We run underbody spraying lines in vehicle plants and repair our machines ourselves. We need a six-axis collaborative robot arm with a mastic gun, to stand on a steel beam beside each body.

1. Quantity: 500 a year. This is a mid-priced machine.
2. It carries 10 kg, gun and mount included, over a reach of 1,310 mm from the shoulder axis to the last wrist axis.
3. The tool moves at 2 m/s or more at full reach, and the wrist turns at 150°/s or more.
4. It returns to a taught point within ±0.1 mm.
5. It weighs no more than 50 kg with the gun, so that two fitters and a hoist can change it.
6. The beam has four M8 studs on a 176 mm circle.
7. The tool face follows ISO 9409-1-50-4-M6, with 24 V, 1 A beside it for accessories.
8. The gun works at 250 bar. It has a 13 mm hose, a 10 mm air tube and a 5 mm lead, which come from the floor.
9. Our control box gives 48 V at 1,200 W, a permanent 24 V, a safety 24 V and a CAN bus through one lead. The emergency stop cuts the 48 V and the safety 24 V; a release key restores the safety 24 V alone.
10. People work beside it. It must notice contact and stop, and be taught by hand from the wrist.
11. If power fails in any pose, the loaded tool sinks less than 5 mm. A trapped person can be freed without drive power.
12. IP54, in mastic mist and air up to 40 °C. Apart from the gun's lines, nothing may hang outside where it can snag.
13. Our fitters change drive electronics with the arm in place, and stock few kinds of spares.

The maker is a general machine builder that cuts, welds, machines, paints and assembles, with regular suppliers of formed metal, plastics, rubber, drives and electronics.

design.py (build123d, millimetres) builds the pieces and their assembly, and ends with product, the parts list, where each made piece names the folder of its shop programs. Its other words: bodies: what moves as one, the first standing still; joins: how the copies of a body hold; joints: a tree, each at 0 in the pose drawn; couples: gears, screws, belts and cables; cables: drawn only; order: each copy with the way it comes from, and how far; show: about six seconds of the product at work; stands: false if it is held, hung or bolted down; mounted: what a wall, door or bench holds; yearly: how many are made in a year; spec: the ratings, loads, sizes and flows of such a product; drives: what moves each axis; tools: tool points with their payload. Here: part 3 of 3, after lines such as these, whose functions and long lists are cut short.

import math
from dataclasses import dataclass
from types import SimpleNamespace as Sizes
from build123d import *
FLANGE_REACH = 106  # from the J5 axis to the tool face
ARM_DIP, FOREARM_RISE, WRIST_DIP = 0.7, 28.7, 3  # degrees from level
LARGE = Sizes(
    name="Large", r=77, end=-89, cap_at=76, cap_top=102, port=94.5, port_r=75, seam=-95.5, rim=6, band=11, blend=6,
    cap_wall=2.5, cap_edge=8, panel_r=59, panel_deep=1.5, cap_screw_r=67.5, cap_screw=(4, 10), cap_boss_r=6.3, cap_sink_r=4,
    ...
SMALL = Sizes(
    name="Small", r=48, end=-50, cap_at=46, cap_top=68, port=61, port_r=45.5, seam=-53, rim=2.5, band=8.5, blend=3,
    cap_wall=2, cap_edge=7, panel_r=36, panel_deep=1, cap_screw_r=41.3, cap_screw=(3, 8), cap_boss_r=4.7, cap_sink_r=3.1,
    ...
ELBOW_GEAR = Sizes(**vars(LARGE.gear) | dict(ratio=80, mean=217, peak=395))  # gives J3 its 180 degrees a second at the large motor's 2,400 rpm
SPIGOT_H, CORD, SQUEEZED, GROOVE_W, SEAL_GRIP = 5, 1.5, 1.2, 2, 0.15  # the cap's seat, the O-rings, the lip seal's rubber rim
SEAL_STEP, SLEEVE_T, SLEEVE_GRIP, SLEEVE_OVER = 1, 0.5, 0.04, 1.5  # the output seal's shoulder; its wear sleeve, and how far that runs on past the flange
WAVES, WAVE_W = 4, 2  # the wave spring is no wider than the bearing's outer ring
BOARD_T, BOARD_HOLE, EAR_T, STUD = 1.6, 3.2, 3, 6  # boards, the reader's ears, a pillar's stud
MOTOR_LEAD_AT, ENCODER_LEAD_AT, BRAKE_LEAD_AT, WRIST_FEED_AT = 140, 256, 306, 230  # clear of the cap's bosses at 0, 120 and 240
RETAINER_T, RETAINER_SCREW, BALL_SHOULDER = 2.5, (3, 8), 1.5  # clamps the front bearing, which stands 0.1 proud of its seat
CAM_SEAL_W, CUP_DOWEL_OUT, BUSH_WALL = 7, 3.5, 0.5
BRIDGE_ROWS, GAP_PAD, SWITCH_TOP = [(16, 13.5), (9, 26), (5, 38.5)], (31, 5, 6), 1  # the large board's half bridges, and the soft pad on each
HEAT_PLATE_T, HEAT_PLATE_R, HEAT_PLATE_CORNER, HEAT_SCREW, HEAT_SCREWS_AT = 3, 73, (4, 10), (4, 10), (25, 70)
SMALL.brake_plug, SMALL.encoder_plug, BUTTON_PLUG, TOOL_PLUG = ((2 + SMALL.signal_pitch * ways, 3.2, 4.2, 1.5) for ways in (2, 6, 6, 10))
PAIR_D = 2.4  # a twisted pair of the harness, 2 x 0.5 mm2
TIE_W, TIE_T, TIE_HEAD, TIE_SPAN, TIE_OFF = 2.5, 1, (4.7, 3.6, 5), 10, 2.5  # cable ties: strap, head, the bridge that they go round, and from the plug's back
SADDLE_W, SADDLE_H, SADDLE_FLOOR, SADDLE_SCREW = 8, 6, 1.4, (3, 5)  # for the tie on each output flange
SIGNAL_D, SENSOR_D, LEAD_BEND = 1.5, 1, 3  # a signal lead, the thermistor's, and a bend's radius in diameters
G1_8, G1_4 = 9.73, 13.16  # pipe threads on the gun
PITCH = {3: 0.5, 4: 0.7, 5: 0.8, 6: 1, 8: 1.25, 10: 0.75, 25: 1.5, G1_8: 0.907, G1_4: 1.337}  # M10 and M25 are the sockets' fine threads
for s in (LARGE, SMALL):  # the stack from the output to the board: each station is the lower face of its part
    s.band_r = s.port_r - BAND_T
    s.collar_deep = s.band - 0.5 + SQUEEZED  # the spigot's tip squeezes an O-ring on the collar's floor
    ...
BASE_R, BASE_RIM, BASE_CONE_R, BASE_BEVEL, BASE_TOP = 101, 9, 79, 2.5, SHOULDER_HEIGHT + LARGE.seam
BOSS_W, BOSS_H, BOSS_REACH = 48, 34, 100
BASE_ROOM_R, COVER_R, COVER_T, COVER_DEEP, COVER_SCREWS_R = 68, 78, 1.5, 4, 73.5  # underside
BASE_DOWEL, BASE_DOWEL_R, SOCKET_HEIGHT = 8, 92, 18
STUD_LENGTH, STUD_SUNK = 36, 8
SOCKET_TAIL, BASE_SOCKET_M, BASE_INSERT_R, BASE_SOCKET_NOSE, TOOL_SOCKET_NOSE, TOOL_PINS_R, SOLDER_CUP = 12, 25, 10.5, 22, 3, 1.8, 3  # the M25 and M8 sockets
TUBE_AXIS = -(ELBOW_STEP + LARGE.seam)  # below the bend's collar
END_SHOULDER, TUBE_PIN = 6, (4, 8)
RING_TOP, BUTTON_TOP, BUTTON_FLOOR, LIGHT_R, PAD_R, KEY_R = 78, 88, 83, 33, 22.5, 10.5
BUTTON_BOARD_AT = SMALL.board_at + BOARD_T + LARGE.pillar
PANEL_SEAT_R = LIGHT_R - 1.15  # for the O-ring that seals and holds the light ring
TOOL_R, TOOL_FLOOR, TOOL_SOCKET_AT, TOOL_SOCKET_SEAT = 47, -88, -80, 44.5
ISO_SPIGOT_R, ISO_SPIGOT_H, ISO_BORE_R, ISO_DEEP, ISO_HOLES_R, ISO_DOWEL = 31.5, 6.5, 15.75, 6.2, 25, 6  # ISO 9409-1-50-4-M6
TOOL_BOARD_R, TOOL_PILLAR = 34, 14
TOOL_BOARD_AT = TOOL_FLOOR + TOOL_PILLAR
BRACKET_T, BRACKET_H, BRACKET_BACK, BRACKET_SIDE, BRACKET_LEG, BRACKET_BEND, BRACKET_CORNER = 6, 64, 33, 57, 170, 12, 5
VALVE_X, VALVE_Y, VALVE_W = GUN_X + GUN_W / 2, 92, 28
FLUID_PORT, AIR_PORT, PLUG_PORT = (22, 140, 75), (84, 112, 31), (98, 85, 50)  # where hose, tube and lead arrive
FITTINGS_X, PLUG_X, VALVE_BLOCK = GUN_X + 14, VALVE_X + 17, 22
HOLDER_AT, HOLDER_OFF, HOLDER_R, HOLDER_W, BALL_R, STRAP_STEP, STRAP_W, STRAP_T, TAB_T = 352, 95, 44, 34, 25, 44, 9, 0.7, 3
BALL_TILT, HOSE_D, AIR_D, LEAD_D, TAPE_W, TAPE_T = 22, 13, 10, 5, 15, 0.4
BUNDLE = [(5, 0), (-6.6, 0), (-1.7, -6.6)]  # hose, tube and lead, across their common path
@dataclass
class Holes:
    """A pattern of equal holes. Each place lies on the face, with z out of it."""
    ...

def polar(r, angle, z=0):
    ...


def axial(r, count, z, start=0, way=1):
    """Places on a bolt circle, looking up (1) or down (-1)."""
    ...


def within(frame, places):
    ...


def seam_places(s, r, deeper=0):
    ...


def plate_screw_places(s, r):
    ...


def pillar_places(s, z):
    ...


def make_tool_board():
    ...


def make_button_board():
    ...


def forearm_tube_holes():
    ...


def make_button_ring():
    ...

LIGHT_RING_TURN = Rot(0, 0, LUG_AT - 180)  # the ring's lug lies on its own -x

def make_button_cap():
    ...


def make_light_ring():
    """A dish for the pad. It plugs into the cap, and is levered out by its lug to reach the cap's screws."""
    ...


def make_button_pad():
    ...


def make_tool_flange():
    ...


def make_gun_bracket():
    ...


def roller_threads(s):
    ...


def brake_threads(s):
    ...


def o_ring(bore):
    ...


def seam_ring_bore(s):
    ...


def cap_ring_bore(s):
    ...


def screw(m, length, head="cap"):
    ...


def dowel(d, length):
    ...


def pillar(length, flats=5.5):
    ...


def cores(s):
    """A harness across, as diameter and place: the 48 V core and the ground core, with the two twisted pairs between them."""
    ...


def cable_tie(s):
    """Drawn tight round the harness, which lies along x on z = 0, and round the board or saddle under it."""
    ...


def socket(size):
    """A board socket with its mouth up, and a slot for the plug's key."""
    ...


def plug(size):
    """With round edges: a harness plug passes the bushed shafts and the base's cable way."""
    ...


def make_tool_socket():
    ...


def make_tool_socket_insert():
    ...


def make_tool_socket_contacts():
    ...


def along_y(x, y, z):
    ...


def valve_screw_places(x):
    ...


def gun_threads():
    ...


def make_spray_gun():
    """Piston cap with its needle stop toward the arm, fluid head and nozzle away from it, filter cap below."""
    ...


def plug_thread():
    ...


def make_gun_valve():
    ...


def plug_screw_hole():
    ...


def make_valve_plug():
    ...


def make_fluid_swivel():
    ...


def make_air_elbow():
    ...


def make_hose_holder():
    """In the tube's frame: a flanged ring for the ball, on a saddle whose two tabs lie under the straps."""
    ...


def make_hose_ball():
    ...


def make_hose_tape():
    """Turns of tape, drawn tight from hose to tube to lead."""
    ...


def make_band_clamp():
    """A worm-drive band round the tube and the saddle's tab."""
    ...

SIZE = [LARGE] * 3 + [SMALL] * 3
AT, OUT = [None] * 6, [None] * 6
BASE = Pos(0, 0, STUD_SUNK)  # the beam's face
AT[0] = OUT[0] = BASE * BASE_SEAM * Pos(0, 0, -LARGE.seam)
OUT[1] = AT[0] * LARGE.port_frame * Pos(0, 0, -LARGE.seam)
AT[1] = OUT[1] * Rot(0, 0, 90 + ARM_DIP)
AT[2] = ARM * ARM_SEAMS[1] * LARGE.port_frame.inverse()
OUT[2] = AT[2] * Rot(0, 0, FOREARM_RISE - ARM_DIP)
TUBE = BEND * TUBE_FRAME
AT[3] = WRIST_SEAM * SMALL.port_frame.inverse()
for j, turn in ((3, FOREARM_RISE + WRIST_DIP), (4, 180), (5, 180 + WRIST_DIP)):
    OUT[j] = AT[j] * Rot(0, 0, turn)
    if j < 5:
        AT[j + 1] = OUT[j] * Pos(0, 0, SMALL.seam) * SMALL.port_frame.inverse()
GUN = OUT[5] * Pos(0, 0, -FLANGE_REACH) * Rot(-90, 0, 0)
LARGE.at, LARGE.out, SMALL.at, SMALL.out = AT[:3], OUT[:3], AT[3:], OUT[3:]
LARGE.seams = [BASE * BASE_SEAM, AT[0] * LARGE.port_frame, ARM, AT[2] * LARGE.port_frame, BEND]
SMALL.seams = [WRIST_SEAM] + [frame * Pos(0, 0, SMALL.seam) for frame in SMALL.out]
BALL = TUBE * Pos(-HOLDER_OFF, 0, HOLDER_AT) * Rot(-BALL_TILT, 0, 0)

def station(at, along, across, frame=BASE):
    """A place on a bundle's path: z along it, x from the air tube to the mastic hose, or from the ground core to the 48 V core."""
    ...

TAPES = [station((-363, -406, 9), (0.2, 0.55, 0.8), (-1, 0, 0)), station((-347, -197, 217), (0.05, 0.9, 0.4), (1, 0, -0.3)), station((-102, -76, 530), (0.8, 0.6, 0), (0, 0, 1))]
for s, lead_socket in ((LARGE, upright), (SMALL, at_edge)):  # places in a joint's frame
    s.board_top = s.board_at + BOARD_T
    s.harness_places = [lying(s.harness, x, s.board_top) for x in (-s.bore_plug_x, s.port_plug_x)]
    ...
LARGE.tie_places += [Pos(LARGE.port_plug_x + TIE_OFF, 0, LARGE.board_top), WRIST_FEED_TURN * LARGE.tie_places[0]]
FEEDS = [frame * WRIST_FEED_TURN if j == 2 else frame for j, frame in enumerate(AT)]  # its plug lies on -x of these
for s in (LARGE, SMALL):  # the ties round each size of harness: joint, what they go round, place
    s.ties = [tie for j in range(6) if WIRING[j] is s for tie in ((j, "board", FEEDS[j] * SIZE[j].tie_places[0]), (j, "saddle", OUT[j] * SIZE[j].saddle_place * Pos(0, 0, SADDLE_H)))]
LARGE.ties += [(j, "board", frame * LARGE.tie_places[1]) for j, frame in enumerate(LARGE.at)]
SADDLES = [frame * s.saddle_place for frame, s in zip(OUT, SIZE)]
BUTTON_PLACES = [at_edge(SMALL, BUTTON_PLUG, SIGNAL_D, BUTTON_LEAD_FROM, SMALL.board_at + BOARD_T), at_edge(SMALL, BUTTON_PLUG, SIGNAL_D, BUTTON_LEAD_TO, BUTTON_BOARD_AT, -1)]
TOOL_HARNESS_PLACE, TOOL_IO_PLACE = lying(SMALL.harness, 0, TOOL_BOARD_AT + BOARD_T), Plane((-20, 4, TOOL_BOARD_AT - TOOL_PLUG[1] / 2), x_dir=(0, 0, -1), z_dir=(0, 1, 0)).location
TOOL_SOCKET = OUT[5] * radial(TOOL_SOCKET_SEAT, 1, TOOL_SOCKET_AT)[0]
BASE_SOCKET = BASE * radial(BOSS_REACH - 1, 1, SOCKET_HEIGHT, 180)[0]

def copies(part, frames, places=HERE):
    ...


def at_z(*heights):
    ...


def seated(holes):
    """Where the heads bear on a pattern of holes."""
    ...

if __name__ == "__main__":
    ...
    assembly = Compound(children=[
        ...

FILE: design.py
        *copies(screw(*SADDLE_SCREW, "button"), SADDLES, at_z(SADDLE_FLOOR)),  # Saddle screw
        *copies(cable_tie(LARGE), [place for _, _, place in LARGE.ties]),  # Large harness tie
        *copies(cable_tie(SMALL), [place for _, _, place in SMALL.ties]),  # Small harness tie
        AT[5] * make_button_ring(),  # Button ring-1
        *copies(pillar(LARGE.pillar), [AT[5]], pillar_places(SMALL, SMALL.board_at + BOARD_T)),  # Button pillar
        AT[5] * Pos(0, 0, BUTTON_BOARD_AT) * make_button_board(),  # Button board-1
        *copies(socket(BUTTON_PLUG), [AT[5]], BUTTON_PLACES),  # Button socket
        *copies(plug(BUTTON_PLUG), [AT[5]], BUTTON_PLACES),  # Button plug
        AT[5] * make_button_cap(),  # Button cap-1
        *copies(screw(3, 8), [AT[5]], pillar_places(SMALL, BUTTON_BOARD_AT + BOARD_T + SMALL.cap_wall)),  # Button cap screw
        AT[5] * Pos(0, 0, RING_TOP - GROOVE_W / 2) * o_ring(cap_ring_bore(SMALL)),  # Button cap O-ring-1
        AT[5] * LIGHT_RING_TURN * make_light_ring(),  # Light ring-1
        AT[5] * Pos(0, 0, BUTTON_FLOOR + GROOVE_W / 2) * o_ring(2 * PANEL_SEAT_R - 0.2),  # Light ring O-ring-1
        AT[5] * make_button_pad(),  # Button pad-1
        OUT[5] * make_tool_flange(),  # Tool flange-1
        TOOL_SOCKET * make_tool_socket(),  # Tool socket-1
        TOOL_SOCKET * make_tool_socket_insert(),  # Tool socket insert-1
        TOOL_SOCKET * make_tool_socket_contacts(),  # Tool socket contacts-1
        *copies(pillar(TOOL_PILLAR), [OUT[5]], pillar_places(SMALL, TOOL_FLOOR)),  # Tool pillar
        OUT[5] * Pos(0, 0, TOOL_BOARD_AT) * make_tool_board(),  # Tool board-1
        *copies(screw(3, 6), [OUT[5]], pillar_places(SMALL, TOOL_BOARD_AT + BOARD_T)),  # Tool board screw
        OUT[5] * TOOL_HARNESS_PLACE * socket(SMALL.harness),  # Tool harness socket-1
        OUT[5] * TOOL_HARNESS_PLACE * plug(SMALL.harness),  # Tool harness plug-1
        OUT[5] * TOOL_IO_PLACE * socket(TOOL_PLUG),  # Tool signal socket-1
        OUT[5] * TOOL_IO_PLACE * plug(TOOL_PLUG),  # Tool signal plug-1

        GUN * along_y(0, BRACKET_T - 12, ISO_HOLES_R) * dowel(ISO_DOWEL, 12),  # Tool dowel-1
        GUN * make_gun_bracket(),  # Gun bracket-1
        *copies(screw(6, 16), [OUT[5]], axial(ISO_HOLES_R, 4, -FLANGE_REACH - BRACKET_T, 45, -1)),  # Bracket screw
        GUN * make_spray_gun(),  # Spray gun-1
        GUN * make_gun_valve(),  # Gun valve-1
        *copies(screw(4, 60), [GUN], valve_screw_places(VALVE_X + VALVE_W + VALVE_BLOCK)),  # Valve screw
        GUN * make_valve_plug(),  # Valve plug-1
        GUN * seated(plug_screw_hole())[0] * screw(3, 16),  # Plug screw-1
        GUN * make_fluid_swivel(),  # Fluid swivel-1
        GUN * make_air_elbow(),  # Air fitting-1
        *copies(screw(5, 14), [GUN], [place * Pos(0, 0, BRACKET_T) for place in gun_threads()[0].places]),  # Gun screw
        TUBE * make_hose_holder(),  # Hose holder-1
        BALL * make_hose_ball(),  # Hose ball-1
        *copies(make_hose_tape(), TAPES),  # Hose tape
        *copies(make_band_clamp(), [TUBE], at_z(HOLDER_AT - STRAP_STEP / 2, HOLDER_AT + STRAP_STEP / 2)),  # Band clamp
    ])


# ---------------------------------------------------------------- product
BODY = ["base", "shoulder", "upper arm", "forearm", "wrist 1", "wrist 2", "tool"]
ON = ["shoulder", "upper arm", "upper arm", "forearm", "wrist 1", "wrist 2"]  # the body of each joint's housing
OFF = ["base", "shoulder", "forearm", "wrist 1", "wrist 2", "tool"]  # and of its output
SEAM_ON = {"Large": ["base", "shoulder", "upper arm", "upper arm", "forearm"], "Small": ["forearm", "wrist 1", "wrist 2", "tool"]}
RANGE = [(-175, 175), (-265, 85), (-160, 160), (-265, 85), (-175, 175), (-175, 175)]
POSE = [0, ARM_DIP, ARM_DIP - FOREARM_RISE + 180, FOREARM_RISE + WRIST_DIP - 90, 0, WRIST_DIP]
SPEED = [120, 120, 180, 180, 180, 180]
# Rated and peak N m, at 65% through the gear (70% in the wrist). On J1 and J2 the large motor holds 335 N m for good; the rating is the gear's limit for the mean over a cycle.
# Stretched level with 10 kg, J2 holds about 300 N m: 90% of the motor's torque, and two thirds of the gear's repeated peak. Through the elbow's 80 to 1 the same motor gives 224 N m, and 335 at its peak. The gun counts toward the 10 kg.
TORQUE = [(280, 430), (280, 430), (160, 290), (35, 70), (35, 70), (35, 70)]
WHITE, BLUE, BARE, STEEL = "#eeede8 paint", "#0a55dc paint", "anodised aluminium", "blackened steel"
WHITE_PLASTIC = "#eeede8 plastic"


def xyz(v):
    return [round(c, 4) + 0 for c in Vector(v)]


def spot(frame, *p):
    return xyz((frame * Pos(*p)).position)


def way(frame, *d):
    return xyz((frame * Pos(*d)).position - frame.position)


def made(name, material, finish, **more):
    return {name: {"folder": name.lower().replace(" ", "_"), "material": material, "finish": finish, **more}}


def bought(name, what, material, finish, grams, **more):
    return {name: {"bought": what, "material": material, "finish": finish, "grams": grams, **more}}


def standard(name, what, finish=STEEL):
    return {name: {"bought": what, "finish": finish}}


def tapped(h):
    return [{"male": False, "d": h.d, "pitch": PITCH[h.d], "from": spot(p, 0, 0, 0), "to": spot(p, 0, 0, -h.depth)} for p in h.places]


def stud(d, length, place=Location(), relief=0):
    return [{"male": True, "d": d, "pitch": PITCH[d], "from": spot(place, 0, 0, -relief), "to": spot(place, 0, 0, -length)}]


def pillar_entry(name, length):
    return bought(name, f"male-female hexagon standoff M3 x {length} + {STUD}, 5.5 across flats, brass", "brass", "brass", round(0.2226 * length, 2),
                  threads=stud(3, STUD, relief=1.5 * PITCH[3]) + tapped(Holes("thread", [Pos(0, 0, length)], 3, STUD)))


def connector(name, what, grams, finish=WHITE_PLASTIC):
    return bought(f"{name} socket", what, "PA66, tinned brass", finish, grams) | bought(f"{name} plug", what, "PA66, tinned brass", finish, grams)


def harness_name(s):
    return f"keyed latching board connector with moulded strain relief, 2 power contacts, 60 V {50 if s is LARGE else 15} A, and 4 contacts of {5 if s is LARGE else 3} A"


def gear_set(name, g):
    what = f"strain wave reducer, high-torque hollow cup component set {g.size}, {g.ratio} to 1, {g.mean} N m mean, {g.peak} N m peak"
    return (bought(f"{name} circular spline", what, "ductile iron", "grey steel", g.grams[0]) | bought(f"{name} flexspline", what, "alloy steel", "bright steel", g.grams[1])
            | bought(f"{name} wave generator", what, "bearing steel", "bright steel", g.grams[2]))


def signal_connector(name, ways, s=SMALL):
    return connector(name, f"keyed board connector, {ways} ways, {s.signal_pitch} pitch, 125 V {3 if s is LARGE else 1} A", round(0.02 * (ways + 1) * s.signal_pitch ** 2, 1))


def sealing_screw(name, m, length):
    return bought(name, f"socket cap screw M{m} x {length} with a sealing ring under its head", "stainless steel", STEEL, round(0.006 * m * m * (length + 2.5 * m), 1), threads=stud(m, length))


def joint_pieces(s):
    """The hollow cams and brakes, the encoders, the slim lip seals with their sleeves and the small roller bearing are their makers' sizes for robot joints, made to order."""
    n, g, m, b, track = s.name, s.gear, s.motor, s.ball, s.disc_top + SLEEVE_OVER - s.seam - s.rim
    motor = f"frameless torque motor {2 * m.r:g} x {m.stack}, bore {2 * m.bore_r:g}, {m.torque} N m, wound for {m.rpm} rpm at 48 V, {m.amps} A, with thermistor"
    roller = f"bolted crossed roller bearing {2 * s.roller.bore_r:g} x {2 * s.roller.r} x {s.roller.w}, static {s.roller.kn} kN"
    ball = f"thin section bearing {2 * b.bore_r} x {2 * b.r} x {b.w}, radial, sealed, clearance C4"
    tail = f"thin section bearing {2 * s.tail.bore_r:g} x {2 * s.tail.r:g} x {s.tail.w}, radial, shielded, clearance C4"
    brake = f"spring-applied brake {s.brake.torque} N m, 24 V, hollow, {2 * s.brake.r} x {s.brake.h}"
    entries = [
        made(f"{n} housing", "aluminium A356", BLUE), made(f"{n} cap", "PC-ABS", WHITE_PLASTIC), made(f"{n} seam band", "stainless spring steel 301", "polished stainless steel", flexible=True),
        made(f"{n} output flange", "aluminium 7075-T6", "#e6e4de anodised aluminium"), made(f"{n} output shaft", "alloy steel 42CrMo4", STEEL),
        made(f"{n} gear carrier", "aluminium 6061-T6", BARE), made(f"{n} motor carrier", "aluminium 6061-T6", BARE), made(f"{n} bearing plate", "aluminium 6061-T6", BARE),
        made(f"{n} rotor shaft", "aluminium 7075-T6", "aluminium"), made(f"{n} bearing retainer", "aluminium 5052-H32", "aluminium"), made(f"{n} drive board", "FR4", "green"),
        gear_set(n, g),
        bought(f"{n} stator stack", motor, "laminated silicon steel", "steel", m.grams[0]), bought(f"{n} stator windings", motor, "copper, potted", "copper", m.grams[1]),
        bought(f"{n} rotor magnets", motor, "steel ring with neodymium magnets", "nickel", m.grams[2]),
        bought(f"{n} roller bearing outer ring", roller, "bearing steel", "ground steel", s.roller.grams[0]),
        bought(f"{n} roller bearing inner ring", roller, "bearing steel", "ground steel", s.roller.grams[1], threads=tapped(roller_threads(s))),
        bought(f"{n} ball bearing outer ring", ball, "bearing steel", "ground steel", b.grams[0]), bought(f"{n} ball bearing inner ring", ball, "bearing steel", "ground steel", b.grams[1]),
        bought(f"{n} tail bearing outer ring", tail, "bearing steel", "ground steel", s.tail.grams[0]), bought(f"{n} tail bearing inner ring", tail, "bearing steel", "ground steel", s.tail.grams[1]),
        bought(f"{n} wave spring", f"wave spring washer {2 * b.r - 0.4:g} x {2 * (b.r - WAVE_W) - 0.4:g} x {b.wave_t}, {WAVES} waves, free height {b.wave_free}, {b.newtons} N", "spring steel", "bright steel", round(0.047 * b.wave_t * b.r * WAVE_W, 1), flexible=True),
        bought(f"{n} cable bush", f"slit flanged cable bush for a {2 * s.bore_r:g} mm bore", "PA6", WHITE_PLASTIC, round(0.03 * s.bore_r, 2)),
        bought(f"{n} lead bush", f"slit flanged cable bush for a {s.motor_d + 1.5:g} mm bore", "PA6", WHITE_PLASTIC, round(0.017 * s.motor_d, 2)),
        bought(f"{n} brake body", brake, "mild steel S235", "zinc steel", s.brake.grams[0], threads=tapped(brake_threads(s))), bought(f"{n} brake disc", brake, "steel hub, linings", "black linings", s.brake.grams[1]),
        bought(f"{n} motor encoder ring", f"magnetic encoder ring {2 * s.disc_r}, two tracks", "stainless steel", "black", round(0.07 * s.disc_r ** 2)),
        bought(f"{n} output encoder ring", f"magnetic encoder ring {2 * s.ring_seat_r - 1.4:g}, two tracks", "stainless steel", "black", round(0.04 * s.ring_seat_r ** 2)),
        bought(f"{n} encoder reader", f"dual absolute encoder reader {2 * s.disc_r}, 19 bit, 3.3 V 0.12 A, with bearing seat", "FR4 on aluminium", "dark green", round(0.037 * s.disc_r ** 2)),
        bought(f"{n} lip seal", f"rotary shaft seal {2 * s.pilot_r} x {2 * s.seal_r:g} x {s.seal_w}, nbr", "rubber NBR", "black rubber", round(0.06 * s.pilot_r * s.seal_w)),
        bought(f"{n} wear sleeve", f"shaft wear sleeve {2 * (s.pilot_r - SLEEVE_T):g} x {2 * s.pilot_r} x {track:g}, hardened to 52 HRC, plunge ground", "stainless steel 420", "ground steel", round(0.048 * s.pilot_r * SLEEVE_T * track, 1)),
        bought(f"{n} cam seal", f"rotary shaft seal {2 * s.tube_r} x {2 * g.seal_r} x {CAM_SEAL_W}, type A, fkm", "rubber FKM", "black rubber", round(0.075 * g.seal_r * CAM_SEAL_W)),
        pillar_entry(f"{n} pillar", s.pillar), sealing_screw(f"{n} cap screw", *s.cap_screw),
        connector(f"{n} harness", harness_name(s), s.harness[1] / 3, "yellow plastic"), connector(f"{n} motor", f"keyed board connector, 3 phases and 2 sensor contacts, 60 V {45 if s is LARGE else 15} A", s.motor_plug[1] / 3, "yellow plastic"),
        signal_connector(f"{n} brake", 2, s), signal_connector(f"{n} encoder", 6, s), bought(f"{n} harness tie", f"cable tie {TIE_W} x 100, nylon, 80 N", "PA66", WHITE_PLASTIC, 0.2, flexible=True),
        standard(f"{n} cap O-ring", f"ORING {cap_ring_bore(s):g}x{CORD}", "black rubber"), standard(f"{n} gear O-ring", f"ORING {2 * g.r}x{CORD}", "black rubber"),
        standard(f"{n} seam O-ring", f"ORING {seam_ring_bore(s):g}x{CORD}", "black rubber"),
        *(standard(f"{n} {use} dowel", "ISO2338 {}x{}".format(*s.dowel), "bright steel") for use in ("seam", "cartridge")), standard(f"{n} cup dowel", f"ISO2338 {s.dowel[0]}x{s.cup_dowel}", "bright steel"),
        *(standard(f"{n} {use} screw", "ISO10642 M{}x{}".format(*size)) for use, size in (("seam", s.seam_screw), ("plate", s.plate_screw), ("retainer", RETAINER_SCREW))),
        *(standard(f"{n} {use} screw", "ISO4762 M{}x{}".format(*size)) for use, size in (
            ("cartridge", (s.m, s.carrier_screw)), ("gear", (s.m, s.gear_screw)), ("roller bearing", (s.m, s.roller_screw)), ("flange", (s.m, s.flange_screw)),
            ("flexspline", (g.boss_m, s.cup_screw)), ("cam", (3, s.cam_screw)), ("brake", s.brake.screw), ("board", (3, 6))))]
    return {name: entry for one in entries for name, entry in one.items()}


HOLDER_NAME = "hose holder with swivel ball, for a 90 mm arm"
BASE_SOCKET_NAME, TOOL_SOCKET_NAME = "circular connector M25 x 1.5, panel, 2 power contacts for 6 mm2, 60 V 50 A, and 4 contacts of 5 A", "circular connector M8 A, 8 pins, panel, front mount, 30 V, 1.5 A"
pieces = joint_pieces(LARGE) | joint_pieces(SMALL)
for entry in (
        made("Base", "aluminium A356", WHITE), made("Base cover", "aluminium 5052-H32", BARE), made("Upper arm", "aluminium A356", WHITE), made("Forearm bend", "aluminium A356", WHITE),
        made("Forearm tube", "aluminium 6061-T6", WHITE), made("Forearm end", "aluminium 6061-T6", WHITE), made("Tool flange", "aluminium 6061-T6", WHITE), made("Tool board", "FR4", "green"),
        made("Button ring", "aluminium 6061-T6", BARE), made("Button board", "FR4", "green"), made("Button cap", "PC-ABS", WHITE_PLASTIC), made("Light ring", "PC", "#b4b6ba plastic"),
        made("Button pad", "TPU", "#23282a plastic"), made("Gun bracket", "stainless steel 304", "brushed stainless steel"), made("Large heat plate", "aluminium 5052-H32", "aluminium"),
        bought("Large gap pad", "insulating thermal gap pad {} x {} x {}, 6 W/mK, self-adhesive".format(*GAP_PAD), "silicone", "grey rubber", 3), standard("Large heat plate screw", "ISO4762 M{}x{}".format(*HEAT_SCREW)),
        gear_set("Elbow", ELBOW_GEAR), connector("Wrist feed", harness_name(SMALL), 1.8, "yellow plastic"),
        bought("Tie saddle", f"screw-fixed saddle {TIE_SPAN} x {SADDLE_W} x {SADDLE_H} for cable ties", "PA66", WHITE_PLASTIC, 0.4), standard("Saddle screw", "ISO7380 M{}x{}".format(*SADDLE_SCREW)),
        standard("Cover screw", "ISO7380 M3x6"), standard("Base stud", f"ROD M8x{STUD_LENGTH}", "zinc steel"), standard("Base washer", "ISO7089 M8", "zinc steel"), standard("Base nut", "ISO4032 M8", "zinc steel"),
        standard("Tube pin", "ISO2338 {}x{}".format(*TUBE_PIN), WHITE), standard("Button cap screw", "ISO4762 M3x8"),
        standard("Button cap O-ring", f"ORING {cap_ring_bore(SMALL):g}x{CORD}", "black rubber"), standard("Light ring O-ring", f"ORING {2 * PANEL_SEAT_R - 0.2:g}x{CORD}", "black rubber"), standard("Tool board screw", "ISO4762 M3x6"),
        standard("Tool dowel", f"ISO2338 {ISO_DOWEL}x12", "bright steel"), standard("Bracket screw", "ISO4762 M6x16", "stainless steel"), standard("Gun screw", "ISO4762 M5x14", "stainless steel"),
        pillar_entry("Button pillar", LARGE.pillar), pillar_entry("Tool pillar", TOOL_PILLAR),
        signal_connector("Button", 6), signal_connector("Tool signal", 10), connector("Tool harness", harness_name(SMALL), 1.8, "yellow plastic"),
        bought("Base socket", BASE_SOCKET_NAME, "brass, nickel plated", "nickel", 55, threads=stud(BASE_SOCKET_M, SOCKET_TAIL)), bought("Base socket insert", BASE_SOCKET_NAME, "PA66, gilt contacts", "black plastic", 14),
        bought("Tool socket", TOOL_SOCKET_NAME, "brass, nickel plated", "black", 5, threads=stud(10, SOCKET_TAIL)), bought("Tool socket insert", TOOL_SOCKET_NAME, "PA66", "black plastic", 0.7),
        bought("Tool socket contacts", TOOL_SOCKET_NAME, "brass, gold plated", "gold", 0.6),
        bought("Spray gun", "automatic mastic spray gun 250 bar, air piston", "aluminium and stainless steel", "aluminium", 720, threads=[t for h in gun_threads() for t in tapped(h)]),
        bought("Gun valve", "flanged pilot air valve 5/2, coil 24 V 4.8 W", "aluminium", "#3c3a40 paint", 190, threads=tapped(plug_thread())), bought("Valve plug", "valve plug with central screw, 24 V", "PA66", "#1440d0 plastic", 9),
        bought("Fluid swivel", "high-pressure swivel elbow G1/4, 250 bar", "stainless steel", "stainless steel", 130, threads=stud(G1_4, 9, gun_threads()[2].places[0])),
        bought("Air fitting", "swivel air elbow G1/8 for a 10 mm tube", "PBT and brass", "#12308a plastic", 10, threads=stud(G1_8, 6, gun_threads()[3].places[0])),
        standard("Valve screw", "ISO4762 M4x60", "stainless steel"), standard("Plug screw", "ISO4762 M3x16", "stainless steel"), bought("Hose tape", f"PVC tape {TAPE_W} wide", "PVC", "#0a28c8 plastic", 0.5, flexible=True),
        bought("Hose holder", HOLDER_NAME, "PA6-GF30", "black plastic", 190), bought("Hose ball", HOLDER_NAME, "PA6", "black plastic", 45),
        bought("Band clamp", f"worm-drive hose clip 80 to 100 x {STRAP_W}", "stainless steel 304", "stainless steel", 26, flexible=True)):
    pieces |= entry


def counts(s):
    """Copies in one joint, where there is more than one."""
    return {"cap screw": 3, "cartridge screw": s.carrier_screws, "gear screw": s.gear.holes, "plate screw": 3, "ball bearing outer ring": 2, "ball bearing inner ring": 2, "cam screw": 4, "brake screw": 3,
            "retainer screw": 4, "gap pad": 3, "heat plate screw": 2,
            "cable bush": 2, "pillar": 3, "board screw": 3, "harness socket": 2, "harness plug": 2, "roller bearing screw": s.roller.holes, "flange screw": s.roller.holes, "flexspline screw": s.gear.boss_holes, "seam screw": s.seam_screws}


def nth(s, k, *kinds):
    """The copies in the k-th joint or seam of a size."""
    return [f"{s.name} {kind}-{k * n + i + 1}" for kind in kinds for n in [counts(s).get(kind, 1)] for i in range(n)]


def of(j, *kinds):
    """The copies in a joint. J3 has a gear of its own, and feeds the wrist from its fused socket."""
    elbow = {f"Large {kind}-3": f"Elbow {kind}-1" for kind in ("circular spline", "flexspline", "wave generator")}
    return [elbow.get(name, name) for name in nth(SIZE[j], j % 3, *kinds) if name != "Large harness plug-6"]


def ties(j, holder):
    return [f"{s.name} harness tie-{k + 1}" for s in (LARGE, SMALL) for k, tie in enumerate(s.ties) if tie[:2] == (j, holder)]


def several(name, count):
    return [f"{name}-{k + 1}" for k in range(count)]


CONNECTORS = [f"{use} {half}" for use in ("harness", "motor", "brake", "encoder") for half in ("socket", "plug")]
FIXED = ["housing", "cap O-ring", "gear carrier", "cartridge screw", "cartridge dowel", "gear screw", "circular spline", "gear O-ring", "motor carrier", "stator stack", "stator windings", "bearing plate", "lead bush", "plate screw",
         "ball bearing outer ring", "wave spring", "brake body", "brake screw", "encoder reader", "pillar", "drive board", "roller bearing outer ring", "roller bearing screw", "lip seal",
         "bearing retainer", "retainer screw", "tail bearing outer ring", *CONNECTORS]
ROTOR = ["rotor shaft", "rotor magnets", "ball bearing inner ring", "wave generator", "cam screw", "cam seal", "brake disc", "motor encoder ring"]
OUTPUT = ["output flange", "wear sleeve", "output shaft", "flexspline", "roller bearing inner ring", "flange screw", "flexspline screw", "output encoder ring", "cable bush", "cup dowel", "tail bearing inner ring"]
COOLING, WRIST_FEED = ["heat plate", "gap pad", "heat plate screw"], ["Wrist feed socket-1", "Wrist feed plug-1"]
GUN_PARTS = ["Spray gun-1", "Fluid swivel-1", "Air fitting-1", "Gun valve-1", *several("Valve screw", 2), "Valve plug-1", "Plug screw-1"]
TOOL_SOCKET_PARTS = ["Tool socket-1", "Tool socket insert-1", "Tool socket contacts-1"]

bodies = {name: [] for name in BODY}
bodies["base"] += ["Base-1"]
bodies["upper arm"] += ["Upper arm-1", "Hose tape-2", *WRIST_FEED]
bodies["wrist 1"] += ["Hose tape-3"]  # the tapes ride on the hoses, which slide through a ball that swivels; each is given to the nearest link
bodies["forearm"] += ["Forearm bend-1", "Forearm tube-1", "Forearm end-1", *several("Tube pin", 4), "Hose holder-1", "Hose ball-1", *several("Band clamp", 2)]
bodies["wrist 2"] += ["Button ring-1", "Button board-1", "Button cap-1", "Button cap O-ring-1", "Light ring-1", "Light ring O-ring-1", "Button pad-1", *several("Button pillar", 3), *several("Button cap screw", 3), *several("Button socket", 2), *several("Button plug", 2)]
bodies["tool"] += ["Tool flange-1", *TOOL_SOCKET_PARTS, "Tool board-1", "Tool harness socket-1", "Tool harness plug-1", "Tool signal socket-1", "Tool signal plug-1", "Tool dowel-1", "Gun bracket-1",
                   *GUN_PARTS, *several("Tool pillar", 3), *several("Tool board screw", 3), *several("Bracket screw", 4), *several("Gun screw", 4)]
joints, couples, drives, joins = [], [], [], []
for j, s in enumerate(SIZE):
    name, centre, axis = f"J{j + 1}", spot(AT[j], 0, 0, 0), way(AT[j], 0, 0, -1 if j == 2 else 1)
    ratio, saddle = (ELBOW_GEAR if j == 2 else s.gear).ratio, f"Tie saddle-{j + 1}"
    bodies[ON[j]] += of(j, *FIXED, *(["cap", "cap screw", "board screw"] if j < 5 else []), *(COOLING if s is LARGE else [])) + ties(j, "board")
    bodies[OFF[j]] += of(j, *OUTPUT) + [saddle, f"Saddle screw-{j + 1}"] + ties(j, "saddle")
    bodies[f"{name} rotor"] = of(j, *ROTOR)
    joints += [{"name": name, "type": "hinge", "on": BODY[j], "moves": BODY[j + 1], "at": centre, "axis": axis, "range": [round(end - POSE[j], 1) for end in RANGE[j]]},
               {"name": f"{name} rotor", "type": "hinge", "on": ON[j], "moves": f"{name} rotor", "at": centre, "axis": axis}]
    couples += [{"follows": f"{name} rotor", "drive": name, "ratio": ratio if j < 2 else -ratio, "between": of(j, "wave generator", "flexspline"), "unit": True}]
    drives += [{"joint": name, "by": of(j, "stator stack", "rotor magnets"), "rated": TORQUE[j][0], "peak": TORQUE[j][1], "speed": SPEED[j], "brake": True}]
    joins += [[*of(j, a, b), how] for a, b, how in (
        ("stator stack", "motor carrier", "glue"), ("rotor magnets", "rotor shaft", "glue"), ("motor encoder ring", "rotor shaft", "glue"), ("output encoder ring", "output shaft", "glue"),
        ("lead bush", "bearing plate", "glue"), ("bearing plate", "motor carrier", "press"), ("lip seal", "housing", "press"), ("cartridge dowel", "housing", "press"), ("cam seal", "wave generator", "press"),
        ("cup dowel", "output shaft", "press"), ("flexspline", "output shaft", "press"), ("tail bearing inner ring", "output shaft", "press"), ("wear sleeve", "output flange", "press"))]
    joins += [[tie, *of(j, "drive board"), "tie"] for tie in ties(j, "board")] + [[*ties(j, "saddle"), saddle, "tie"]]
    joins += [[pad, *of(j, "heat plate"), "glue"] for pad in of(j, "gap pad") if s is LARGE]
    joins += [[ring, *of(j, "rotor shaft"), "press"] for ring in of(j, "ball bearing inner ring")] + [[bush, *of(j, "output shaft"), "glue"] for bush in of(j, "cable bush")]
    joins += [[part, *of(j, "drive board"), "solder"] for part in of(j, *CONNECTORS[::2])]
for s, collars in ((LARGE, ["Base-1", *several("Large housing", 3), "Forearm bend-1"]), (SMALL, [*several("Small housing", 3), "Tool flange-1"])):
    for k, collar in enumerate(collars):
        bodies[SEAM_ON[s.name][k]] += nth(s, k, "seam dowel", "seam O-ring", "seam screw", "seam band")
        joins += [[*nth(s, k, "seam dowel"), collar, "press"], [*nth(s, k, "seam band"), collar, "clamp"]]  # the band is rolled BAND_FREE further than it sits and grips by its own spring, without a screw
joins += [["Forearm tube-1", "Forearm bend-1", "glue"], ["Forearm tube-1", "Forearm end-1", "glue"], *([pin, "Forearm tube-1", "glue"] for pin in several("Tube pin", 4)),
          ["Button pad-1", "Light ring-1", "glue"], ["Button cap O-ring-1", "Button cap-1", "press"], *(["Light ring O-ring-1", part, "press"] for part in ("Light ring-1", "Button cap-1")),  # these hold by the rubber's squeeze
          ["Button socket-1", "Small drive board-3", "solder"], ["Button socket-2", "Button board-1", "solder"], ["Wrist feed socket-1", "Large drive board-3", "solder"],
          ["Tool harness socket-1", "Tool board-1", "solder"], ["Tool signal socket-1", "Tool board-1", "solder"], ["Tool dowel-1", "Tool flange-1", "press"],
          *([f"{where} socket insert-1", part, "glue"] for where, part in (("Base", "Base socket-1"), ("Tool", "Tool socket-1"), ("Tool", "Tool socket contacts-1"))),  # the sockets come with these fixed in them
          *([clamp, part, "clamp"] for clamp in several("Band clamp", 2) for part in ("Forearm tube-1", "Hose holder-1"))]


# Order of assembly. Every screw goes in with a locking compound, which also seals the threads under the seam bands and the saddles.
def put(what, frame, travel, direction=(0, 0, 1)):
    """A step along a frame's z: from above, or with a negative travel from below."""
    return {"put": what, "from": way(frame, *(c * math.copysign(1, travel) for c in direction)), "travel": abs(travel)}


def one_by_one(names, frames, travel):
    return [put([name], frame, travel) for name, frame in zip(names, frames)]


def joint_steps(j):
    s, at, n = SIZE[j], AT[j], f"J{j + 1}"
    far, balls = 3 * s.r, list(zip(of(j, "ball bearing outer ring"), of(j, "ball bearing inner ring")))
    step = lambda side, *kinds: put(of(j, *kinds), at, side * far)
    board = [{"put": of(j, "drive board")}, *(step(1, *CONNECTORS[k:k + 2]) for k in (0, 2, 4, 6))] + [put(WRIST_FEED, at, far)] * (j == 2) + [put(["Button socket-1", "Button plug-1"], at, far)] * (j == 5)
    cooled = s is LARGE
    return [
        {"group": f"{n} rotor", "steps": [{"put": of(j, "rotor shaft")}, step(-1, "rotor magnets"), put(list(balls[1]), at, far)]},
        {"group": f"{n} motor", "steps": [  # the rotor is pressed into the front bearing with its inner ring on an anvil
            {"put": of(j, "motor carrier")}, put(list(balls[0]), at, far), step(1, "bearing retainer"), step(1, "retainer screw"), step(1, "stator stack", "stator windings"), put([f"@{n} rotor"], at, far),
            step(1, "bearing plate"), *one_by_one(of(j, "plate screw"), within(at, plate_screw_places(s, 0)), 20), step(1, "lead bush"), step(-1, "wave generator"), step(-1, "cam screw"), step(-1, "cam seal")]},
        {"group": f"{n} cup", "steps": [{"put": of(j, "output shaft")}, step(-1, "cup dowel"), step(-1, "flexspline")]},
        {"group": f"{n} cartridge", "steps": [  # carrier and cup stand on one mandrel; both splines are in mesh before the wave generator is turned in, and the brake comes after it
            {"put": of(j, "gear carrier")}, step(1, "circular spline"), step(1, "gear O-ring"), put([f"@{n} cup"], at, far), put([f"@{n} motor"], at, far), step(-1, "gear screw"),
            step(1, "wave spring"), step(1, "brake body", "brake disc"), step(1, "brake screw")]},
        {"group": f"{n} flange", "steps": [{"put": of(j, "output flange")}, step(1, "wear sleeve"), put([f"Tie saddle-{j + 1}"], at, -far), put([f"Saddle screw-{j + 1}"], at, -far)]},
        {"group": f"{n} board", "steps": board},
        *[{"group": f"{n} heat plate", "steps": [{"put": of(j, "heat plate")}, step(-1, "gap pad")]}] * cooled,
        {"group": n, "steps": [
            {"put": of(j, "housing")}, step(-1, "cartridge dowel"), put([f"@{n} cartridge"], at, -far), step(-1, "cartridge screw"),
            step(-1, "roller bearing outer ring", "roller bearing inner ring"), step(-1, "roller bearing screw"), step(-1, "lip seal"), put([f"@{n} flange"], at, -far), step(-1, "flange screw"), step(-1, "flexspline screw"),
            step(1, "motor encoder ring"), step(1, "output encoder ring"), step(1, "encoder reader"), step(1, "tail bearing outer ring", "tail bearing inner ring"), step(1, "pillar"),
            *one_by_one(of(j, "cable bush"), within(at, s.bush_places), far), put([f"@{n} board"], at, far), step(1, "board screw") if j < 5 else put(several("Button pillar", 3), at, far),
            *[put([f"@{n} heat plate"], at, far), step(1, "heat plate screw")] * cooled, step(1, "cap O-ring"), {"put": ties(j, "board") + ties(j, "saddle"), "in_place": "threaded"}]}]


def collar_steps(s, k):
    return [put(nth(s, k, kind), s.seams[k], 20) for kind in ("seam dowel", "seam O-ring")]


def seam_steps(s, k, what, spigot):
    """Closes a seam with what brings its spigot, or else its collar."""
    frame = s.seams[k]
    return [*collar_steps(s, k) * spigot, put([what], frame, 60 if spigot else -60), *one_by_one(nth(s, k, "seam screw"), within(frame, seam_places(s, 0)), 20), {"put": nth(s, k, "seam band"), "in_place": "opened"}]


order = [step for j in range(6) for step in joint_steps(j)]
for group, s, k in (("J3", LARGE, 3), ("J4", SMALL, 0), ("J5", SMALL, 1), ("J6", SMALL, 2)):  # these bring dowel and O-ring in their port
    next(g for g in order if g["group"] == group)["steps"] += collar_steps(s, k)
order += [
    {"group": "forearm", "steps": [{"put": ["Forearm bend-1"]}, *collar_steps(LARGE, 4), put(["Forearm tube-1"], TUBE, 60), put(["Forearm end-1"], TUBE, 60),
                                   *one_by_one(several("Tube pin", 4), within(TUBE, [p for h in forearm_tube_holes() for p in h.places]), 20)]},
    {"group": "tool board", "steps": [{"put": ["Tool board-1"]}, put(["Tool harness socket-1", "Tool harness plug-1"], OUT[5], 30), put(["Tool signal socket-1", "Tool signal plug-1"], OUT[5], -30)]},
    {"group": "tool flange", "steps": [{"put": ["Tool flange-1"]}, put(TOOL_SOCKET_PARTS, TOOL_SOCKET, 30), put(several("Tool pillar", 3), OUT[5], 60), put(["@tool board"], OUT[5], 60),
                                       put(several("Tool board screw", 3), OUT[5], 60), *collar_steps(SMALL, 3)]},
    {"group": "gun", "steps": [{"put": ["Spray gun-1"]}, put(["Fluid swivel-1", "Air fitting-1"], GUN, 90), put(["Gun valve-1"], GUN, 60, (1, 0, 0)), put(several("Valve screw", 2), GUN, 70, (1, 0, 0)),
                               put(["Valve plug-1"], GUN, -30, (0, 1, 0)), put(["Plug screw-1"], GUN, -30, (0, 1, 0))]},
    {"group": "button board", "steps": [{"put": ["Button board-1"]}, put(["Button socket-2", "Button plug-2"], AT[5], -30)]},
    {"group": "button cap", "steps": [{"put": ["Button cap-1"]}, put(["Button cap O-ring-1"], AT[5], -20)]},
    {"group": "button panel", "steps": [{"put": ["Light ring-1"]}, put(["Button pad-1"], AT[5], 20), put(["Light ring O-ring-1"], AT[5], -20)]},
    {"group": "shoulder", "steps": [{"put": ["@J1"]}, *seam_steps(LARGE, 1, "@J2", True)]},  # off the base, so that a straight driver reaches the lowest screws
    {"put": ["Base-1"]}, put(["Base socket-1", "Base socket insert-1"], BASE_SOCKET, 40), put(["Base cover-1"], BASE, -20), put(several("Cover screw", 6), BASE, -20),
    *(put(several(what, 4), BASE, 60) for what in ("Base stud", "Base washer", "Base nut")),
    *seam_steps(LARGE, 0, "@shoulder", True), *seam_steps(LARGE, 2, "Upper arm-1", True), *seam_steps(LARGE, 3, "@J3", False), *seam_steps(LARGE, 4, "@forearm", False),
    *(step for k, what in enumerate(("@J4", "@J5", "@J6", "@tool flange")) for step in seam_steps(SMALL, k, what, False)),
    *(put(of(j, kind), AT[j], 50) for j in range(5) for kind in ("cap", "cap screw")),
    *(put(what, AT[5], 60) for what in (["Button ring-1"], ["@button board"], ["@button cap"], several("Button cap screw", 3), ["@button panel"])),
    put(["Tool dowel-1"], OUT[5], -20), put(["Gun bracket-1"], OUT[5], -20), put(several("Bracket screw", 4), OUT[5], -20), put(["@gun"], GUN, 60, (1, 0, 0)), put(several("Gun screw", 4), GUN, -20, (1, 0, 0)),
    put(["Hose holder-1", "Hose ball-1"], TUBE, -30, (1, 0, 0)), {"put": several("Band clamp", 2), "in_place": "opened"}, {"put": several("Hose tape", 3), "in_place": "wound"}]


# Cables
def via(body, frame, p, d):
    return [body, spot(frame, *p), way(frame, *d)]


def on(body, stations):
    return [(body, place) for place in stations]


def backward(route):
    return [(body, place * Rot(180, 0, 0)) for body, place in reversed(route)]


def bent(start, r, toward, angle=90):
    """Stations round a bend; toward: its side, in degrees from the start's x."""
    return [start * Rot(0, 0, toward) * Pos(r, 0, 0) * Rot(0, a, 0) * Pos(-r, 0, 0) * Rot(0, 0, -toward) for a in range(0, angle + 1, 45)]


def twisted(start, end, steps=5):
    """The stations between two on a straight run, over which the cores wind round each other."""
    a, b = Plane(start), Plane(end)
    return [Pos((b.origin - a.origin) * k / steps) * start * Rot(0, 0, a.x_dir.get_signed_angle(b.x_dir, a.z_dir) * k / steps) for k in range(1, steps)]


def from_bore(j, *tail):
    """From the board's plug under its tie, down the hollow shaft, and round a free loop to the tie on the output flange. tail: places and headings from there on, in the loop's frame."""
    s, loop, bend = SIZE[j], OUT[j] * SIZE[j].loop_frame, SIZE[j].harness_bend
    level = lambda at, along: station(at, along, Vector(0, 0, 1).cross(Vector(along)), loop)
    plug, tie, edge = (station((x, 0, s.board_top + PAIR_D), (1, 0, 0), (0, 1, 0), FEEDS[j]) for x in (-s.bore_plug_x, TIE_OFF - s.bore_plug_x, -bend))
    down, out = bent(edge, bend, 270), bent(station((0, 0, 1), (0, 0, 1), (0, 1, 0), loop), bend, 270)
    r, z = (1 + math.sqrt(2)) * bend, bend + 1
    wider, deeper = (s.saddle_r - r) / 7, (SADDLE_H + PAIR_D - z) / 7  # in each eighth of a turn
    turn = [level(polar(r + k * wider, a, z + k * deeper), polar(r * math.pi / 4, a + 90) + polar(wider, a, deeper) * (a < 360)) for k, a in enumerate(range(90, 361, 45), 1)]
    return on(ON[j], [plug, tie, *down]) + on(OFF[j], [*twisted(down[-1], out[0]), *out[:-1], *bent(out[-1], bend, 0, 135), *turn, turn[-1] * Pos(0, 0, TIE_W / 2), *(level(*place) for place in tail)])


def from_port(j, onward=False):
    """From the board's other plug down past the bearing plate's rim, and onward into a tube."""
    s = SIZE[j]
    place = lambda x, z, *along: station((x, 0, z), along, (0, 1, 0), AT[j])
    plug = place(s.port_plug_x, s.board_top + PAIR_D, 1, 0, 0)
    over_edge = [plug, *bent(plug * Pos(0, 0, 2 * TIE_OFF), s.harness_bend, 270)] if s is LARGE else bent(plug, s.harness_bend, 270)
    return on(ON[j], [*over_edge, place(*s.throat, 0.35, 0, -1)] + [place(s.port + s.band, 0, 1, 0, 0)] * onward)


def harness():
    """The seven sections, each with its size. One is tied to its output flange at mid-travel, and the tail beyond the tie is long enough to work with the seam open."""
    def along_tube(first, second):
        return first + on(first[-1][0], twisted(first[-1][1], backward(second)[0][1])) + backward(second)

    socket_deep, tube_deep = (LARGE.face - LARGE.seam + below for below in (BASE_TOP - SOCKET_HEIGHT, -TUBE_AXIS))
    tool_deep = SMALL.face - TOOL_BOARD_AT - BOARD_T - PAIR_D
    base = [((36, 38, 20), (-1, 1, 0.6)), ((5, 46, socket_deep - 2), (-1, -0.3, 0.15)), ((-28, 20, socket_deep), (-1, -1, 0)), *(((x, 0, socket_deep), (-1, 0, 0)) for x in (-BASE_ROOM_R, 1 - BOSS_REACH + SOCKET_TAIL))]
    shoulder = [((42, 27, 22), (-0.7, 0.6, 0.6)), ((18, 38, 32), (-1, 0.4, 0.2))]
    elbow = [((26, 38, tube_deep / 2 + 5), (-0.7, 0.4, 1)), ((0, LARGE.port_r, tube_deep), (0, 1, 0))]
    wrist = ((14, 19, 16), (-1, 0.5, 0.5))
    tool = [((25, 18, 13), (-0.5, 1, 0.4)), ((11, 26, 16), (-1, 0, 0.1)), ((0, 14, tool_deep - 0.5), (0, -1, 0.1)), ((0, 0, tool_deep), (0, -1, 0))]
    return [(LARGE, from_bore(0, *base)), (LARGE, from_bore(1, *shoulder) + backward(from_port(0)[:-1])), (LARGE, along_tube(from_port(1, True), from_port(2, True))),
            (SMALL, along_tube(from_bore(2, *elbow), from_port(3, True))), *((SMALL, from_bore(j, wrist) + backward(from_port(j + 1))) for j in (3, 4)), (SMALL, from_bore(5, *tool))]


def mouth(body, frame, size, heading=-1):
    """Into a plug, or with 1 out of it."""
    return via(body, frame, (0, 0, sum(size[2:])), (0, 0, heading))

def leads(j):
    """Three phase wires, the thermistor's lead, the brake's and the reader's, each round the board's edge into its plug."""
    s, at, body = SIZE[j], AT[j], ON[j]

    def over_edge(place, size, d):
        r, top = LEAD_BEND * d, sum(size[2:])
        rising = [via(body, at * place, (-2 * r, 0, z), (0, 0, 1)) for z in (-2 * BOARD_T, top) if s is LARGE]
        return [*rising, via(body, at * place, (-r, 0, top + r), (1, 0, 0)), mouth(body, at * place, size)]

    bush = at * Rot(0, 0, MOTOR_LEAD_AT) * Pos(s.lead_r, 0, 0)
    phases = [(s.wire_d, f"{colour} plastic", [via(body, bush, polar(0.6 * s.wire_d, 120 * side, z), (0, 0, 1)) for z in (s.plate_at - 2 * s.lead, s.reader_at - s.wire_d)]
               + over_edge(s.motor_place * Pos(0, -side * s.motor_pitch), s.motor_plug, s.wire_d)) for side, colour in ((-1, "red"), (0, "yellow"), (1, "blue"))]
    sensor = [via(body, bush, polar(0.94 * s.wire_d, 60, z), (0, 0, 1)) for z in (s.plate_at - 2 * s.lead, s.reader_at - s.wire_d)] + over_edge(s.motor_place * Pos(0, -s.motor_pitch / 2), s.motor_plug, s.wire_d)
    return phases + [(SENSOR_D, "white plastic", sensor),
                     (SIGNAL_D, "brown plastic", [via(body, at, polar(s.brake.holes_r, BRAKE_LEAD_AT, s.reader_at), (0, 0, 1)), *over_edge(s.brake_place, s.brake_plug, SIGNAL_D)]),
                     (SIGNAL_D, "grey plastic", [via(body, at, polar(s.disc_r + 3, ENCODER_LEAD_AT, s.reader_at + 1), polar(1, ENCODER_LEAD_AT)), *over_edge(s.encoder_place, s.encoder_plug, SIGNAL_D)])]


def hose(across, *ending):
    """From the floor over the upper arm, through the holder and over the wrist to the gun. across: its place in the bundle."""
    taped = [[(body, tape * Pos(0, 0, z)) for z in (-TAPE_W / 2, TAPE_W / 2)] for body, tape in zip(("base", "upper arm", "wrist 1"), TAPES)]
    path = [*taped[0], ("upper arm", station((-338, -312, 137), (0, 0.7, 0.7), (0, 1, -1))), *taped[1],
            *(("forearm", BALL * Location((0, 0, z), (0, 0, -90))) for z in (-BALL_R, BALL_R)), ("forearm", station((-219, -100, 479), (0.6, 0.05, 0.8), (-0.7, 0.3, 0.6))), *taped[2]]
    return [via(body, frame, (*across, 0), (0, 0, 1)) for body, frame in path] + [via("tool", GUN, p, d) for p, d in ending]


cables = [(d, f"{colour} plastic", [via(body, place, (*across, 0), (0, 0, 1)) for body, place in route])
          for s, route in harness() for (d, across), colour in zip(cores(s), ("red", "black", "#5a3a96", "#e08a1e"))]
cables += [lead for j in range(6) for lead in leads(j)] + [
    (SIGNAL_D, "grey plastic", [mouth("wrist 2", AT[5] * BUTTON_PLACES[0], BUTTON_PLUG, 1), mouth("wrist 2", AT[5] * BUTTON_PLACES[1], BUTTON_PLUG)]),
    (3, "grey plastic", [mouth("tool", OUT[5] * TOOL_IO_PLACE, TOOL_PLUG, 1), via("tool", OUT[5], (-9, 20, TOOL_SOCKET_AT + 2), (1, 0, -0.15)), via("tool", OUT[5], (10, 10, TOOL_SOCKET_AT), (1, -1, 0)),  # slack to lift the board
                         via("tool", TOOL_SOCKET, (0, 0, -SOCKET_TAIL - SOLDER_CUP), (0, 0, 1))]),
    (HOSE_D, "#c9c6c2 rubber", hose(BUNDLE[0], (FLUID_PORT, (1, 0, 0)))), (AIR_D, "#0a8cf0 plastic", hose(BUNDLE[1], ((-4, 90, 72), (1, 0.3, -0.45)), (AIR_PORT, (1, 0, 0)))),
    (LEAD_D, "#e8e6e2 plastic", hose(BUNDLE[2], ((-4, 55, 54), (1, 0.4, -0.25)), (PLUG_PORT, (1, 0, 0))))]

product = {
    "name": "Six-axis collaborative robot arm with mastic gun",
    "yearly": 500,
    "pieces": pieces, "bodies": bodies, "joins": joins, "joints": joints, "couples": couples, "drives": drives,
    "tools": [{"on": "Tool flange-1", "at": spot(GUN, 0, 0, 0), "payload_kg": 10}],
    # Six cores come from the control box through the base socket, and pass from board to board in the seven harness sections: ground, the CAN pair and three rails, each fused in the box:
    # 48 V, 25 A (40 A peak) for the motors and the tool; logic 24 V, 1 A, always on; safe 24 V, 3 A for brakes and gate drivers. The thinner wrist harness has a 12 A fuse of its own on the J3 board.
    # The harness has no jacket: 48 V (red) and ground (black) are loose, finely stranded FEP cores, and CAN and the two 24 V rails are two twisted pairs of 0.5 mm2.
    # Up to J3 the cores are 6 mm2 on 50 A contacts; ground returns all three rails, 29 A (44 A peak), and both cores together lose 5 W a metre. In the wrist they are 1.5 mm2 on 15 A contacts.
    # In each joint the harness is tied to the board and to the output flange, so that no twist reaches a plug. Between the ties lie the shaft and a free loop: 0.5 m in J1 to J3, 0.3 m in the wrist.
    # The loop curls with the joint; even without that, 175 degrees shear the skin of a core by under 1.5%, half of what a 10 mm robot cable bears at 360 degrees a metre.
    # Each drive board makes 3.3 V, 0.3 A from the logic rail for controller, bus and encoder reader (grey lead), and 12 V, 20 mA from the safe rail, behind a 1 A fuse, for its gate drivers.
    # Motors (red, yellow and blue wires): three half bridges on the joint's own board; 28 A, 42 A peak on J1 to J3; 5.5 A, 15 A peak on J4 to J6. Each phase has a four-terminal shunt with an amplifier beside it.
    # A thermistor in each winding (white wire) and one at each bridge make the controller slow the arm, then stop it.
    # Brakes (brown lead): the safe rail through a switch on the joint's own board, which is read back; 0.5 A, in the wrist 0.3 A. Buttons and lamps: 3.3 V from the J6 board (grey lead).
    # The tool board makes 24 V, 1.5 A for the M8 socket behind a 1.75 A cut-out, with two inputs, two short-proof outputs and an analogue input and output; its 3.3 V come from the logic rail. The gun's valve takes 24 V, 0.2 A from the control box by the white lead.
    # The control box holds the shunt for braking energy and the emergency stop. Its two channels cut the 48 V and the safe rail, which no coasting motor can feed: gates and brakes drop without software.
    # Each brake's switch opens with that rail, and a 50 V clamp empties the coil in about 20 ms; the gates' supply lasts that long, and the low switches short the motor meanwhile. The tool sinks under 2 mm.
    # To free someone, its release key gives the safe rail alone, and the brakes are opened one by one without drive power.
    # Mastic and air run only in the bought hoses, fittings, valve and gun, whose passages are not drawn
    "cables": [{"d": d, "finish": finish, "through": route} for d, finish, route in cables],
    "order": order,  # the plugs belong to their leads and go in after the boards, but are listed with their sockets; the ties are listed where they are threaded, and are drawn tight once the harness is in
    "show": [{"move": {"J2": -60, "J3": -30, "J4": -30, "J5": -90}, "seconds": 1.5}, {"move": {"J1": 30, "J6": 90}, "seconds": 0.8}, {"move": {"J2": -105, "J3": -65, "J4": -40}, "seconds": 1},
             {"move": {"J1": -30, "J5": -70, "J6": -90}, "seconds": 1.2}, {"move": {"J1": 0, "J2": 0, "J3": 0, "J4": 0, "J5": 0, "J6": 0}, "seconds": 1.5}],
    "stands": False, "mounted": ["Base-1", *several("Base stud", 4)],  # the studs are screwed into the beam, and their nuts hold the base on it
    "spec": {"grams": 42000, "volts": 48, "watts": 1200, "ip": 54},  # the arm's 40 kg, and an estimated 2 kg for gun, bracket and hose holder
}
